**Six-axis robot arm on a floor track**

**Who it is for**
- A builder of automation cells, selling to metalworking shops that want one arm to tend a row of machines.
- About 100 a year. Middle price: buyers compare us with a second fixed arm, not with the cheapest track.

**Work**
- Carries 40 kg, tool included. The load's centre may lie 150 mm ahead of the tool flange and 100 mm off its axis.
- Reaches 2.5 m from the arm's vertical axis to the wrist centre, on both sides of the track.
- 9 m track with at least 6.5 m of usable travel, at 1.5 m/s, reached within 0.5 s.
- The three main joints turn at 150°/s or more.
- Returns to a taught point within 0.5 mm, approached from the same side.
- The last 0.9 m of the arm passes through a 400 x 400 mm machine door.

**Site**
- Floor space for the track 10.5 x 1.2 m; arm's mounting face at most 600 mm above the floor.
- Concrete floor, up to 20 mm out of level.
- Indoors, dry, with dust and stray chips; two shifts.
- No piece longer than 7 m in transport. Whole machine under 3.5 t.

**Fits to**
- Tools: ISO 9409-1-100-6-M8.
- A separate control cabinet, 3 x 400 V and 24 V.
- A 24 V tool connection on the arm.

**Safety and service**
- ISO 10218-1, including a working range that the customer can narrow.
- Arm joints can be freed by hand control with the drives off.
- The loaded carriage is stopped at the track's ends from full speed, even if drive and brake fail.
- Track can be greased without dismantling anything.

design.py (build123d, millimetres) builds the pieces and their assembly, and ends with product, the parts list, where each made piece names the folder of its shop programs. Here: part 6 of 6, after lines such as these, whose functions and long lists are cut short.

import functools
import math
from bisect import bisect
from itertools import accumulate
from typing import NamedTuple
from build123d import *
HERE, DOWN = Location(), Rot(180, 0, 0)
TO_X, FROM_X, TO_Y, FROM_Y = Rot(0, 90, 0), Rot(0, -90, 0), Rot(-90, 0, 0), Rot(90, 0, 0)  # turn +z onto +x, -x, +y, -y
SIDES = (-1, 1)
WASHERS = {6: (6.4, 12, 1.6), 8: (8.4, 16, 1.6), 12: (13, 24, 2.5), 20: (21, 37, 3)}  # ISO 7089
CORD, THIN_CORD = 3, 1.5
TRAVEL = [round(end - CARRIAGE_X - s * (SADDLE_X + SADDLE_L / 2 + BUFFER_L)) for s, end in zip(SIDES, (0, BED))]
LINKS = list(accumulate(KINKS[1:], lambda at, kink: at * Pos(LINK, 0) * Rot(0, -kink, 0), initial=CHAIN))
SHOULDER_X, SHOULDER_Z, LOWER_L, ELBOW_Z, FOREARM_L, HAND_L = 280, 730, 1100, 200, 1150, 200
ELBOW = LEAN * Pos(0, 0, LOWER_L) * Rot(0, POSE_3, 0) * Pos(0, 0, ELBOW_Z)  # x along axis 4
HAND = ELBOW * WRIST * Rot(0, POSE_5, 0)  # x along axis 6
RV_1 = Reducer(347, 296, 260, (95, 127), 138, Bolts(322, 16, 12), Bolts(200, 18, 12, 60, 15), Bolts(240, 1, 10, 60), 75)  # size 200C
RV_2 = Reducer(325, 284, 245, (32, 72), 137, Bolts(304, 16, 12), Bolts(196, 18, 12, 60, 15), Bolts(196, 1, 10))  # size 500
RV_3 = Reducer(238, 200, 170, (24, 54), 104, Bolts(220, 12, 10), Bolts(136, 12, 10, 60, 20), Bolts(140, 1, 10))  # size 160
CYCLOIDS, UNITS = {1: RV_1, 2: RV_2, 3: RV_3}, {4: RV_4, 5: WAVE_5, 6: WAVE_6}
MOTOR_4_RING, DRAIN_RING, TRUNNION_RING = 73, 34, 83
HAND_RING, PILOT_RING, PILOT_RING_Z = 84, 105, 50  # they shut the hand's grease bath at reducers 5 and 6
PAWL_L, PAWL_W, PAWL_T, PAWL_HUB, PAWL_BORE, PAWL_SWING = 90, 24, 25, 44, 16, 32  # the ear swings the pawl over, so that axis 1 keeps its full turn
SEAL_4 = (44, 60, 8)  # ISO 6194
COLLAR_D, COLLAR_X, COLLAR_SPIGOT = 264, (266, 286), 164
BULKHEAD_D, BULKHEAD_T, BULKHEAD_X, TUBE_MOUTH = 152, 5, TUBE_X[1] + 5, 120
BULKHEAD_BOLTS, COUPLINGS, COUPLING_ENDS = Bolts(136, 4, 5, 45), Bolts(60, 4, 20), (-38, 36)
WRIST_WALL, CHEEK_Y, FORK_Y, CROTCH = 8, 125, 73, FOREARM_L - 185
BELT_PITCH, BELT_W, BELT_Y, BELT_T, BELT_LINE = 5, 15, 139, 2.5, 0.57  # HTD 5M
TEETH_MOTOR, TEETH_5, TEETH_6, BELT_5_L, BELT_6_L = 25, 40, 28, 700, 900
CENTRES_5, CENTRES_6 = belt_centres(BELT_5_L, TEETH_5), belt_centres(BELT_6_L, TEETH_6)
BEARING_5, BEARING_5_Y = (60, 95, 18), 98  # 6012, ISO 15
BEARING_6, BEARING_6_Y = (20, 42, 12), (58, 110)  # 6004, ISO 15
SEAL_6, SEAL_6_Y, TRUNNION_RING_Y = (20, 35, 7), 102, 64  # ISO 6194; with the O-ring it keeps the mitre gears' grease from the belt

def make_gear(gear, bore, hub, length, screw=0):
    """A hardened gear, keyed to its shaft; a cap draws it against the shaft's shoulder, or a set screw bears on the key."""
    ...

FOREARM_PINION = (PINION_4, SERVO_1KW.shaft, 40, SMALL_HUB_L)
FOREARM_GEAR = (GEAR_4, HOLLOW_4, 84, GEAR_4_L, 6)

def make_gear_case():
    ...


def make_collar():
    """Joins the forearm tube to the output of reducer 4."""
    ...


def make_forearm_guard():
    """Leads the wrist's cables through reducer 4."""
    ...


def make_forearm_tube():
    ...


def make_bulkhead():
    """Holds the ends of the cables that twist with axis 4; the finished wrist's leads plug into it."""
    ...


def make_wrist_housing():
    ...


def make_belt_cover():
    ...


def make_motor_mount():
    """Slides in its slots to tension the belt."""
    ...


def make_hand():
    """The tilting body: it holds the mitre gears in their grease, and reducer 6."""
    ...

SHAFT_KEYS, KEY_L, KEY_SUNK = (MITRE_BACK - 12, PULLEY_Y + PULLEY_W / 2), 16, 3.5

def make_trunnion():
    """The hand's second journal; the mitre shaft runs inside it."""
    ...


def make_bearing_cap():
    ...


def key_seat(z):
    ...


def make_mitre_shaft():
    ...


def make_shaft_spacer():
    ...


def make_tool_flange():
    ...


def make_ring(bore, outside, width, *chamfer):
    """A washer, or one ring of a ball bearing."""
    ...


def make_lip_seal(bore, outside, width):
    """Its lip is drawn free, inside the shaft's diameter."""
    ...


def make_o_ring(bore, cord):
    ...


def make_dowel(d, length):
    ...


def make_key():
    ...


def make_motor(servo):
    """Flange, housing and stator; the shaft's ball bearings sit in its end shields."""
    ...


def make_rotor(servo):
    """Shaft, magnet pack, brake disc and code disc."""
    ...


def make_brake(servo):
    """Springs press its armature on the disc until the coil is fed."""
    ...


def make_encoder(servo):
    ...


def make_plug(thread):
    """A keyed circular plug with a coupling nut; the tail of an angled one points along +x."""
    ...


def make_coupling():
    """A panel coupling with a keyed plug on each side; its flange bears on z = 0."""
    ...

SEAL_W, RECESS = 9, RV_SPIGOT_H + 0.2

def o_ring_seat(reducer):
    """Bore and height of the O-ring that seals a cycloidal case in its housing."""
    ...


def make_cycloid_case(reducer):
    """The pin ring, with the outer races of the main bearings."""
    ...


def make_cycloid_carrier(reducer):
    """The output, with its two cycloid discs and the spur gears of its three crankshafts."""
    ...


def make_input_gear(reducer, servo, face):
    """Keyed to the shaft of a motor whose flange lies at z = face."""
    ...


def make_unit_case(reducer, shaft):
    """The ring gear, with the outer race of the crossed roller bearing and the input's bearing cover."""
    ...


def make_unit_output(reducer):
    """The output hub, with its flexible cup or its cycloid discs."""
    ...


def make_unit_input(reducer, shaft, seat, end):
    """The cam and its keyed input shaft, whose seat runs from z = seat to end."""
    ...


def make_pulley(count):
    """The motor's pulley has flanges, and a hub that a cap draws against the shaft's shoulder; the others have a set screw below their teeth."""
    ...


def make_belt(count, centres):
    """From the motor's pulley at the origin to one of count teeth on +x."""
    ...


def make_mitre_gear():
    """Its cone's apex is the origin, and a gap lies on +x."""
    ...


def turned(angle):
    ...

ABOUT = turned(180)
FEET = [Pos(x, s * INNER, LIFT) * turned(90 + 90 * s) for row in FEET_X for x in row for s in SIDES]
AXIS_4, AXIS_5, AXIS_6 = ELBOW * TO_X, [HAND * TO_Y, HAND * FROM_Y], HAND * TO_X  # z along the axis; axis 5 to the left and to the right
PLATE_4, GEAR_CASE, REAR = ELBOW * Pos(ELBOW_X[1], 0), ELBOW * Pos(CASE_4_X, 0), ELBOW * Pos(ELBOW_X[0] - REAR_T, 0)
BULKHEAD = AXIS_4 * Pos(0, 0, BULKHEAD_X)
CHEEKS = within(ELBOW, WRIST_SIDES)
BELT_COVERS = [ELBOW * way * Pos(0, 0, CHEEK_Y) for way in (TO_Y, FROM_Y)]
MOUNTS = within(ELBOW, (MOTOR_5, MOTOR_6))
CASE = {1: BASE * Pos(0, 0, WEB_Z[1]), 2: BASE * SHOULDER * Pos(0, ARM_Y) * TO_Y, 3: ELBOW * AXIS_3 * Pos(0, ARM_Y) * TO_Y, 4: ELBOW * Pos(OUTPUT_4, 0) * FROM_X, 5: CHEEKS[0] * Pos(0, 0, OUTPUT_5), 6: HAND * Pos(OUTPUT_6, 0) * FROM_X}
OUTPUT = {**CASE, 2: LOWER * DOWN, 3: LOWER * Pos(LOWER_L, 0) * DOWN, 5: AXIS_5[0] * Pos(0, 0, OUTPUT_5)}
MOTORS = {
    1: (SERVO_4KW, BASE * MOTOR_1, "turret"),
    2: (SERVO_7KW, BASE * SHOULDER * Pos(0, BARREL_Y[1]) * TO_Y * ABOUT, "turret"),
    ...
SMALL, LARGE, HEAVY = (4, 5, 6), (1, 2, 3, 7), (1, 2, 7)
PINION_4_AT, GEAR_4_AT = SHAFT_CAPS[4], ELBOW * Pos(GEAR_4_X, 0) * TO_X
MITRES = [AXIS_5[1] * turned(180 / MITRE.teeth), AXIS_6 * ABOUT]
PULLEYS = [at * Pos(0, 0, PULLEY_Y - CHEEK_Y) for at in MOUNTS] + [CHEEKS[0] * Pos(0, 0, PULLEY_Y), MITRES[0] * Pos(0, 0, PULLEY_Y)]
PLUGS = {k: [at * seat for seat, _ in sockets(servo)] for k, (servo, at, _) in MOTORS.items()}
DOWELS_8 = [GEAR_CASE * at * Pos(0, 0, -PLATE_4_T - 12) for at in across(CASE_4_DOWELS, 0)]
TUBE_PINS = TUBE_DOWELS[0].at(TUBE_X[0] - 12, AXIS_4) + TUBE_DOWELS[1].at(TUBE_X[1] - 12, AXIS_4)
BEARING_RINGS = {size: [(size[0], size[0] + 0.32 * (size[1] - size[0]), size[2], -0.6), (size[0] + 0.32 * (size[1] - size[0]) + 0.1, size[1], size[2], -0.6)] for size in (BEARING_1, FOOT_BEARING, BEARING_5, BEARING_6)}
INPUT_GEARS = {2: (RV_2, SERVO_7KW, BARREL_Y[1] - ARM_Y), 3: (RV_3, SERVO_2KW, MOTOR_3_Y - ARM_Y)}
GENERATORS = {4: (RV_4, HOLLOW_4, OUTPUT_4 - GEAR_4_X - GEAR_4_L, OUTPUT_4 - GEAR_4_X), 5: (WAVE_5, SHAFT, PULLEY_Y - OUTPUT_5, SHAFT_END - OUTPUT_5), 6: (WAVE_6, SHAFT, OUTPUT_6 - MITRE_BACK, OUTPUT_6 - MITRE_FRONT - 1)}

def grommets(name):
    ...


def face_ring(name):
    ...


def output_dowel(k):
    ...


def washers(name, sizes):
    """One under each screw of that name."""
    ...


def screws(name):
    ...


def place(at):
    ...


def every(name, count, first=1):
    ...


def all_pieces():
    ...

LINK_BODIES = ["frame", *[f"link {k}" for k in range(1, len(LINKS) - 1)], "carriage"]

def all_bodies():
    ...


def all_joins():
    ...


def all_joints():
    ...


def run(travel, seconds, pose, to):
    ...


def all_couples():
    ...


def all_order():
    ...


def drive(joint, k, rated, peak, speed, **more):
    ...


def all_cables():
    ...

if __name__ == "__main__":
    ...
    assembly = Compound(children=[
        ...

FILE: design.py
        PLATE_4 * TO_X * make_lip_seal(*SEAL_4),  # Elbow seal-1
        GEAR_CASE * make_gear_case(),  # Gear case-1
        *[at * make_dowel(8, 36) for at in DOWELS_8],  # Gear case dowel
        PINION_4_AT * make_gear(*FOREARM_PINION),  # Forearm pinion-1
        GEAR_4_AT * make_gear(*FOREARM_GEAR),  # Forearm gear-1
        AXIS_4 * make_collar(),  # Collar-1
        *washers("Collar screw", WASHERS[8]),  # Collar washer
        AXIS_4 * Pos(0, 0, COLLAR_X[1] + 4) * make_forearm_guard(),  # Forearm guard-1
        AXIS_4 * make_forearm_tube(),  # Forearm tube-1
        *[at * make_dowel(8, 24) for at in TUBE_PINS],  # Tube dowel
        BULKHEAD * make_bulkhead(),  # Bulkhead-1
        *[at * make_coupling() for at in COUPLINGS.at(BULKHEAD_T, BULKHEAD)],  # Wrist coupling
        ELBOW * make_wrist_housing(),  # Wrist housing-1
        *[at * make_belt_cover() for at in BELT_COVERS],  # Belt cover
        *[at * make_motor_mount() for at in MOUNTS],  # Motor mount
        *[at * make_pulley(TEETH_MOTOR) for at in PULLEYS[:2]],  # Motor pulley
        PULLEYS[2] * make_pulley(TEETH_5),  # Tilt pulley-1
        PULLEYS[3] * make_pulley(TEETH_6),  # Mitre pulley-1
        MOUNTS[0] * Pos(0, 0, BELT_Y - CHEEK_Y) * make_belt(TEETH_5, CENTRES_5),  # Belt 5-1
        MOUNTS[1] * Pos(0, 0, BELT_Y - CHEEK_Y) * make_belt(TEETH_6, CENTRES_6),  # Belt 6-1
        CHEEKS[1] * make_bearing_cap(),  # Bearing cap-1
        AXIS_5[1] * Pos(0, 0, BEARING_5_Y) * make_ring(*BEARING_RINGS[BEARING_5][0]),  # Tilt bearing inner-1
        AXIS_5[1] * Pos(0, 0, BEARING_5_Y) * make_ring(*BEARING_RINGS[BEARING_5][1]),  # Tilt bearing outer-1
        HAND * make_hand(),  # Hand-1
        AXIS_5[1] * make_trunnion(),  # Trunnion-1
        AXIS_5[1] * Pos(0, 0, TRUNNION_RING_Y) * make_o_ring(TRUNNION_RING, CORD),  # Trunnion O-ring-1
        AXIS_5[1] * Pos(0, 0, SEAL_6_Y + SEAL_6[2]) * DOWN * make_lip_seal(*SEAL_6),  # Mitre seal-1
        *washers("Hand screw", WASHERS[8]),  # Hand washer
        *[AXIS_5[1] * Pos(0, 0, y) * make_ring(*BEARING_RINGS[BEARING_6][0]) for y in BEARING_6_Y],  # Shaft bearing inner
        *[AXIS_5[1] * Pos(0, 0, y) * make_ring(*BEARING_RINGS[BEARING_6][1]) for y in BEARING_6_Y],  # Shaft bearing outer
        MITRES[0] * make_mitre_shaft(),  # Mitre shaft-1
        *[MITRES[0] * key_seat(z) * make_key() for z in SHAFT_KEYS],  # Key
        MITRES[0] * make_shaft_spacer(),  # Shaft spacer-1
        *[at * make_mitre_gear() for at in MITRES],  # Mitre gear
        AXIS_6 * make_tool_flange(),  # Tool flange-1
        CASE[1] * make_cycloid_case(RV_1),  # Reducer 1 case-1
        OUTPUT[1] * make_cycloid_carrier(RV_1),  # Reducer 1 carrier-1
        CASE[1] * Pos(0, 0, 4) * make_lip_seal(RV_1.output, RV_1.output + 18, SEAL_W),  # Reducer 1 seal-1
        CASE[1] * Pos(0, 0, o_ring_seat(RV_1)[1]) * make_o_ring(o_ring_seat(RV_1)[0], CORD),  # Reducer 1 O-ring-1
        CASE[2] * make_cycloid_case(RV_2),  # Reducer 2 case-1
        OUTPUT[2] * make_cycloid_carrier(RV_2),  # Reducer 2 carrier-1
        CASE[2] * Pos(0, 0, 4) * make_lip_seal(RV_2.output, RV_2.output + 18, SEAL_W),  # Reducer 2 seal-1
        CASE[2] * Pos(0, 0, o_ring_seat(RV_2)[1]) * make_o_ring(o_ring_seat(RV_2)[0], CORD),  # Reducer 2 O-ring-1
        CASE[2] * ABOUT * make_input_gear(*INPUT_GEARS[2]),  # Input gear 2-1
        CASE[3] * make_cycloid_case(RV_3),  # Reducer 3 case-1
        OUTPUT[3] * make_cycloid_carrier(RV_3),  # Reducer 3 carrier-1
        CASE[3] * Pos(0, 0, 4) * make_lip_seal(RV_3.output, RV_3.output + 18, SEAL_W),  # Reducer 3 seal-1
        CASE[3] * Pos(0, 0, o_ring_seat(RV_3)[1]) * make_o_ring(o_ring_seat(RV_3)[0], CORD),  # Reducer 3 O-ring-1
        CASE[3] * turned(-90) * make_input_gear(*INPUT_GEARS[3]),  # Input gear 3-1
        CASE[4] * make_unit_case(*GENERATORS[4][:2]),  # Reducer 4 case-1
        OUTPUT[4] * make_unit_output(UNITS[4]),  # Reducer 4 carrier-1
        CASE[4] * ABOUT * make_unit_input(*GENERATORS[4]),  # Eccentric shaft-1
        CASE[5] * make_unit_case(*GENERATORS[5][:2]),  # Reducer 5 case-1
        OUTPUT[5] * make_unit_output(UNITS[5]),  # Flexspline 5-1
        CASE[5] * make_unit_input(*GENERATORS[5]),  # Wave generator 5-1
        CASE[6] * make_unit_case(*GENERATORS[6][:2]),  # Reducer 6 case-1
        CASE[6] * Pos(0, 0, PILOT_RING_Z) * make_o_ring(PILOT_RING, CORD),  # Reducer 6 O-ring-1
        OUTPUT[6] * make_unit_output(UNITS[6]),  # Flexspline 6-1
        CASE[6] * make_unit_input(*GENERATORS[6]),  # Wave generator 6-1
        output_dowel(1),  # Reducer 1 dowel-1
        output_dowel(2),  # Reducer 2 dowel-1
        output_dowel(3),  # Reducer 3 dowel-1
        output_dowel(4),  # Reducer 4 dowel-1
        output_dowel(5),  # Reducer 5 dowel-1
        output_dowel(6),  # Reducer 6 dowel-1
        face_ring("Sole O-ring"),  # Sole O-ring-1
        face_ring("Drain O-ring"),  # Drain O-ring-1
        face_ring("Motor 1 O-ring"),  # Motor 1 O-ring-1
        face_ring("Motor 2 O-ring"),  # Motor 2 O-ring-1
        face_ring("Motor 3 O-ring"),  # Motor 3 O-ring-1
        face_ring("Motor 4 O-ring"),  # Motor 4 O-ring-1
        face_ring("Hand O-ring"),  # Hand O-ring-1
        face_ring("Spigot 1 O-ring"),  # Spigot 1 O-ring-1
        face_ring("Spigot 2 O-ring"),  # Spigot 2 O-ring-1
        face_ring("Spigot 3 O-ring"),  # Spigot 3 O-ring-1
        *grommets("Harness grommet"),  # Harness grommet
        *grommets("Shoulder grip"),  # Shoulder grip
        *grommets("Elbow grip"),  # Elbow grip
        *grommets("Carriage grommet"),  # Carriage grommet
        MOTORS[1][1] * make_motor(MOTORS[1][0]),  # Motor 1-1
        MOTORS[1][1] * make_rotor(MOTORS[1][0]),  # Rotor 1-1
        MOTORS[1][1] * make_brake(MOTORS[1][0]),  # Brake 1-1
        MOTORS[1][1] * make_encoder(MOTORS[1][0]),  # Encoder 1-1
        MOTORS[2][1] * make_motor(MOTORS[2][0]),  # Motor 2-1
        MOTORS[2][1] * make_rotor(MOTORS[2][0]),  # Rotor 2-1
        MOTORS[2][1] * make_brake(MOTORS[2][0]),  # Brake 2-1
        MOTORS[2][1] * make_encoder(MOTORS[2][0]),  # Encoder 2-1
        MOTORS[3][1] * make_motor(MOTORS[3][0]),  # Motor 3-1
        MOTORS[3][1] * make_rotor(MOTORS[3][0]),  # Rotor 3-1
        MOTORS[3][1] * make_brake(MOTORS[3][0]),  # Brake 3-1
        MOTORS[3][1] * make_encoder(MOTORS[3][0]),  # Encoder 3-1
        MOTORS[4][1] * make_motor(MOTORS[4][0]),  # Motor 4-1
        MOTORS[4][1] * make_rotor(MOTORS[4][0]),  # Rotor 4-1
        MOTORS[4][1] * make_brake(MOTORS[4][0]),  # Brake 4-1
        MOTORS[4][1] * make_encoder(MOTORS[4][0]),  # Encoder 4-1
        MOTORS[5][1] * make_motor(MOTORS[5][0]),  # Motor 5-1
        MOTORS[5][1] * make_rotor(MOTORS[5][0]),  # Rotor 5-1
        MOTORS[5][1] * make_brake(MOTORS[5][0]),  # Brake 5-1
        MOTORS[5][1] * make_encoder(MOTORS[5][0]),  # Encoder 5-1
        MOTORS[6][1] * make_motor(MOTORS[6][0]),  # Motor 6-1
        MOTORS[6][1] * make_rotor(MOTORS[6][0]),  # Rotor 6-1
        MOTORS[6][1] * make_brake(MOTORS[6][0]),  # Brake 6-1
        MOTORS[6][1] * make_encoder(MOTORS[6][0]),  # Encoder 6-1
        MOTORS[7][1] * make_motor(MOTORS[7][0]),  # Motor 7-1
        MOTORS[7][1] * make_rotor(MOTORS[7][0]),  # Rotor 7-1
        MOTORS[7][1] * make_brake(MOTORS[7][0]),  # Brake 7-1
        MOTORS[7][1] * make_encoder(MOTORS[7][0]),  # Encoder 7-1

        *[PLUGS[k][0] * make_plug(40) for k in HEAVY],  # Power plug
        PLUGS[3][0] * make_plug(23),  # Elbow power plug-1
        *[PLUGS[k][1] * make_plug(17) for k in LARGE],  # Feedback plug
        *[at * make_plug(12) for k in SMALL for at in PLUGS[k]],  # Small plug
        *screws("Joint screw"),  # Joint screw
        *screws("End plate screw"),  # End plate screw
        *screws("Rail screw"),  # Rail screw
        *screws("Rack screw"),  # Rack screw
        *screws("Deck screw"),  # Deck screw
        *screws("Cover screw"),  # Cover screw
        *screws("Cover cap screw"),  # Cover cap screw
        *screws("Anchor screw"),  # Anchor screw
        *screws("Block screw"),  # Block screw
        *screws("Saddle screw"),  # Saddle screw
        *screws("Drive plate screw"),  # Drive plate screw
        *screws("Planetary screw"),  # Planetary screw
        *screws("Track motor screw"),  # Track motor screw
        *screws("Pinion screw"),  # Pinion screw
        *screws("Sun gear screw"),  # Sun gear screw
        *screws("Jack block screw"),  # Jack block screw
        *screws("Jack screw"),  # Jack screw
        *screws("Oiler screw"),  # Oiler screw
        *screws("Switch bracket screw"),  # Switch bracket screw
        *screws("Sensor hub screw"),  # Sensor hub screw
        *screws("Nipple block screw"),  # Nipple block screw
        *screws("Rack brush screw"),  # Rack brush screw
        *screws("Chain bracket screw"),  # Chain bracket screw
        *screws("Chain screw"),  # Chain screw
        *screws("Base screw"),  # Base screw
        *screws("Power socket screw"),  # Power socket screw
        *screws("Box screw"),  # Box screw
        *screws("Spacer screw"),  # Spacer screw
        *screws("Board screw"),  # Board screw
        *screws("Carrier 1 screw"),  # Carrier 1 screw
        *screws("Case 1 screw"),  # Case 1 screw
        *screws("Turret screw"),  # Turret screw
        *screws("Motor 1 screw"),  # Motor 1 screw
        *screws("Pinion 1 screw"),  # Pinion 1 screw
        *screws("Case 2 screw"),  # Case 2 screw
        *screws("Input gear 2 screw"),  # Input gear 2 screw
        *screws("Motor 2 screw"),  # Motor 2 screw
        *screws("Mast screw"),  # Mast screw
        *screws("Stay screw"),  # Stay screw
        *screws("Stay clamp screw"),  # Stay clamp screw
        *screws("Window holder screw"),  # Window holder screw
        *screws("Elbow holder screw"),  # Elbow holder screw
        *screws("Stay cap screw"),  # Stay cap screw
        *screws("Window cap screw"),  # Window cap screw
        *screws("Elbow cap screw"),  # Elbow cap screw
        *screws("Cable entry screw"),  # Cable entry screw
        *screws("Pawl block screw"),  # Pawl block screw
        *screws("Shoulder stop screw"),  # Shoulder stop screw
        *screws("Elbow stop screw"),  # Elbow stop screw
        *screws("Turret outlet screw"),  # Turret outlet screw
        *screws("Carrier 2 screw"),  # Carrier 2 screw
        *screws("Carrier 3 screw"),  # Carrier 3 screw
        *screws("Case 3 screw"),  # Case 3 screw
        *screws("Input gear 3 screw"),  # Input gear 3 screw
        *screws("Motor 3 screw"),  # Motor 3 screw
        *screws("Motor 4 screw"),  # Motor 4 screw
        *screws("Pinion 4 screw"),  # Pinion 4 screw
        *screws("Gear 4 screw"),  # Gear 4 screw
        *screws("Gear case screw"),  # Gear case screw
        *screws("Gear case long screw"),  # Gear case long screw
        *screws("Gear case low screw"),  # Gear case low screw
        *screws("Case 4 screw"),  # Case 4 screw
        *screws("Elbow cover screw"),  # Elbow cover screw
        *screws("Elbow outlet screw"),  # Elbow outlet screw
        *screws("Collar screw"),  # Collar screw
        *screws("Tube screw"),  # Tube screw
        *screws("Bulkhead screw"),  # Bulkhead screw
        *screws("Wrist screw"),  # Wrist screw
        *screws("Cheek screw"),  # Cheek screw
        *screws("Wrist motor screw"),  # Wrist motor screw
        *screws("Mount screw"),  # Mount screw
        *screws("Belt cover screw"),  # Belt cover screw
        *screws("Hand screw"),  # Hand screw
        *screws("Trunnion screw"),  # Trunnion screw
        *screws("Case 6 screw"),  # Case 6 screw
        *screws("Tool flange screw"),  # Tool flange screw
        *screws("Motor 5 pulley screw"),  # Motor 5 pulley screw
        *screws("Motor 6 pulley screw"),  # Motor 6 pulley screw
        *screws("Tilt pulley screw"),  # Tilt pulley screw
        *screws("Mitre pulley screw"),  # Mitre pulley screw
        *screws("Driving mitre screw"),  # Driving mitre screw
        *screws("Driven mitre screw"),  # Driven mitre screw
    ])

    product = {
        "name": "Six-axis arm on a floor track",
        "yearly": 100,
        "pieces": all_pieces(),
        "bodies": all_bodies(),
        "joins": all_joins(),
        "joints": all_joints(),
        "couples": all_couples(),
        "stops": [
            {"joint": "track", "at": TRAVEL[0], "between": ["Saddle-1", "Buffer-1"]}, {"joint": "track", "at": TRAVEL[1], "between": ["Saddle-2", "Buffer-3"]},
            *[{"joint": "stop pawl", "at": s * PAWL_SWING, "between": ["Stop pawl-1", pin]} for s, pin in zip(SIDES, every("Pawl pin", 2))],
        ],
        "followers": [{"joint": "stop pawl", "between": ["Stop pawl-1", "Slew ring-1"], "pushed": True}],
        "loops": [{"between": LINK_BODIES[-2:], "at": place(LINKS[-1]), "axis": [0, 1, 0]}],
        # Rated is the motor's stall torque times its ratio, at 80 % on the arm and 94 % on the track; peak is the drive's current limit. Both lie within the reducer's.
        "drives": [
            drive("track", 7, 3700, 9000, 1500), drive("axis 1", 1, 1950, 4900, 175), drive("axis 2", 2, 3730, 9000, 175), drive("axis 3", 3, 1490, 3900, 175),
            drive("axis 4", 4, 200, 520, 250), drive("axis 5", 5, 200, 520, 250), drive("axis 6", 6, 105, 280, 360, **{"with": "axis 5"}),
        ],
        "tools": [{"on": "Tool flange-1", "at": place(HAND * Pos(HAND_L, 0)), "payload_kg": 40}],
        # Supply, from a cabinet of its own: 3 x 400 V, fused at 40 A, to seven servo drives (A at stall and, for under a second, at peak: track 10 and 24, axis 1 14 and 36,
        # axis 2 25 and 61, axis 3 10 and 26, axes 4 to 6 3 and 8); 24 V 8 A for the brakes; 24 V 2 A for switches and tool outlets; 5 V 0.2 A from each drive to its encoder.
        # Axes 1 and 2 take the 70 A poles, M40 plugs and one 20 mm cable of 4 mm2 cores; axis 3 the 40 A poles, and axes 4 to 6 and the brakes the 16 A poles, with the other.
        # The track motor has a feed connector of its own. Encoders, switches and tool outlets go through the signal feed connector, the arm's on through the base socket.
        # Each power cable holds the motor's phases, earth and brake pair; each feedback cable the encoder's 5 V, data pair and the 3.6 V of the board's backup cell.
        # The track's brake hangs on its drive's output and, through diodes in the cabinet, on the seventh button, which sends it the board's fused 24 V by the signal cable.
        # The arm's six hang on the cabinet's brake contactor through the board's diodes, and with the drives off
        # each of the other six buttons on the base lifts one of them through the board's fuse. Home and limit switches reach the controller's inputs through the sensor hub.
        # With a buffer pressed by more than 40 mm both limits are tripped, and the track motor's absolute encoder tells the controller which way leads out.
        # Bed, carriage, base, connector box, its lid and lower arm have their own earth studs; turret, elbow and forearm are earthed through their motors' flanges.
        # The machine works inside a fence. The cabinet's stop button and the gate switches open two contactors and every drive's safe torque off, which drops all brakes.
        "cables": all_cables(),
        "order": all_order(),
        "show": [
            {"move": {"axis 2": 28, "axis 3": -12, "axis 5": -26}, "seconds": 1},
            {"move": {"axis 2": -10, "axis 3": -20, "axis 5": 20, "axis 6": 90}, "seconds": 0.9},
            *run(-3000, 2.4, {"axis 1": 0, "axis 4": 0}, {"axis 1": -180, "axis 4": 90}),
            {"move": {"axis 2": 30, "axis 3": -10, "axis 4": 0, "axis 5": -30, "axis 6": -90}, "seconds": 1.1},
            {"move": {"axis 2": 0, "axis 3": -15, "axis 5": 0, "axis 6": 0}, "seconds": 0.8},
        ],
        # These are screwed together bare, their dowel holes are reamed through the outer piece, and they stay marked as a set
        "tolerances": {"together": [["Turret", "Slew ring"], ["Gear case", "Motor plate"], ["Gear case", "Elbow housing"], ["Motor plate", "Elbow housing"], ["Forearm tube", "Collar"], ["Forearm tube", "Wrist housing"]]},
        "stands": False,
        "mounted": every("Foot", len(FEET)),  # by forty M20 chemical anchors, which belong to the floor
        "spec": {"grams": 3_200_000, "volts": 400, "mates": [["Tool flange-1", "PCD 100"]]},  # the mass is an estimate
    }
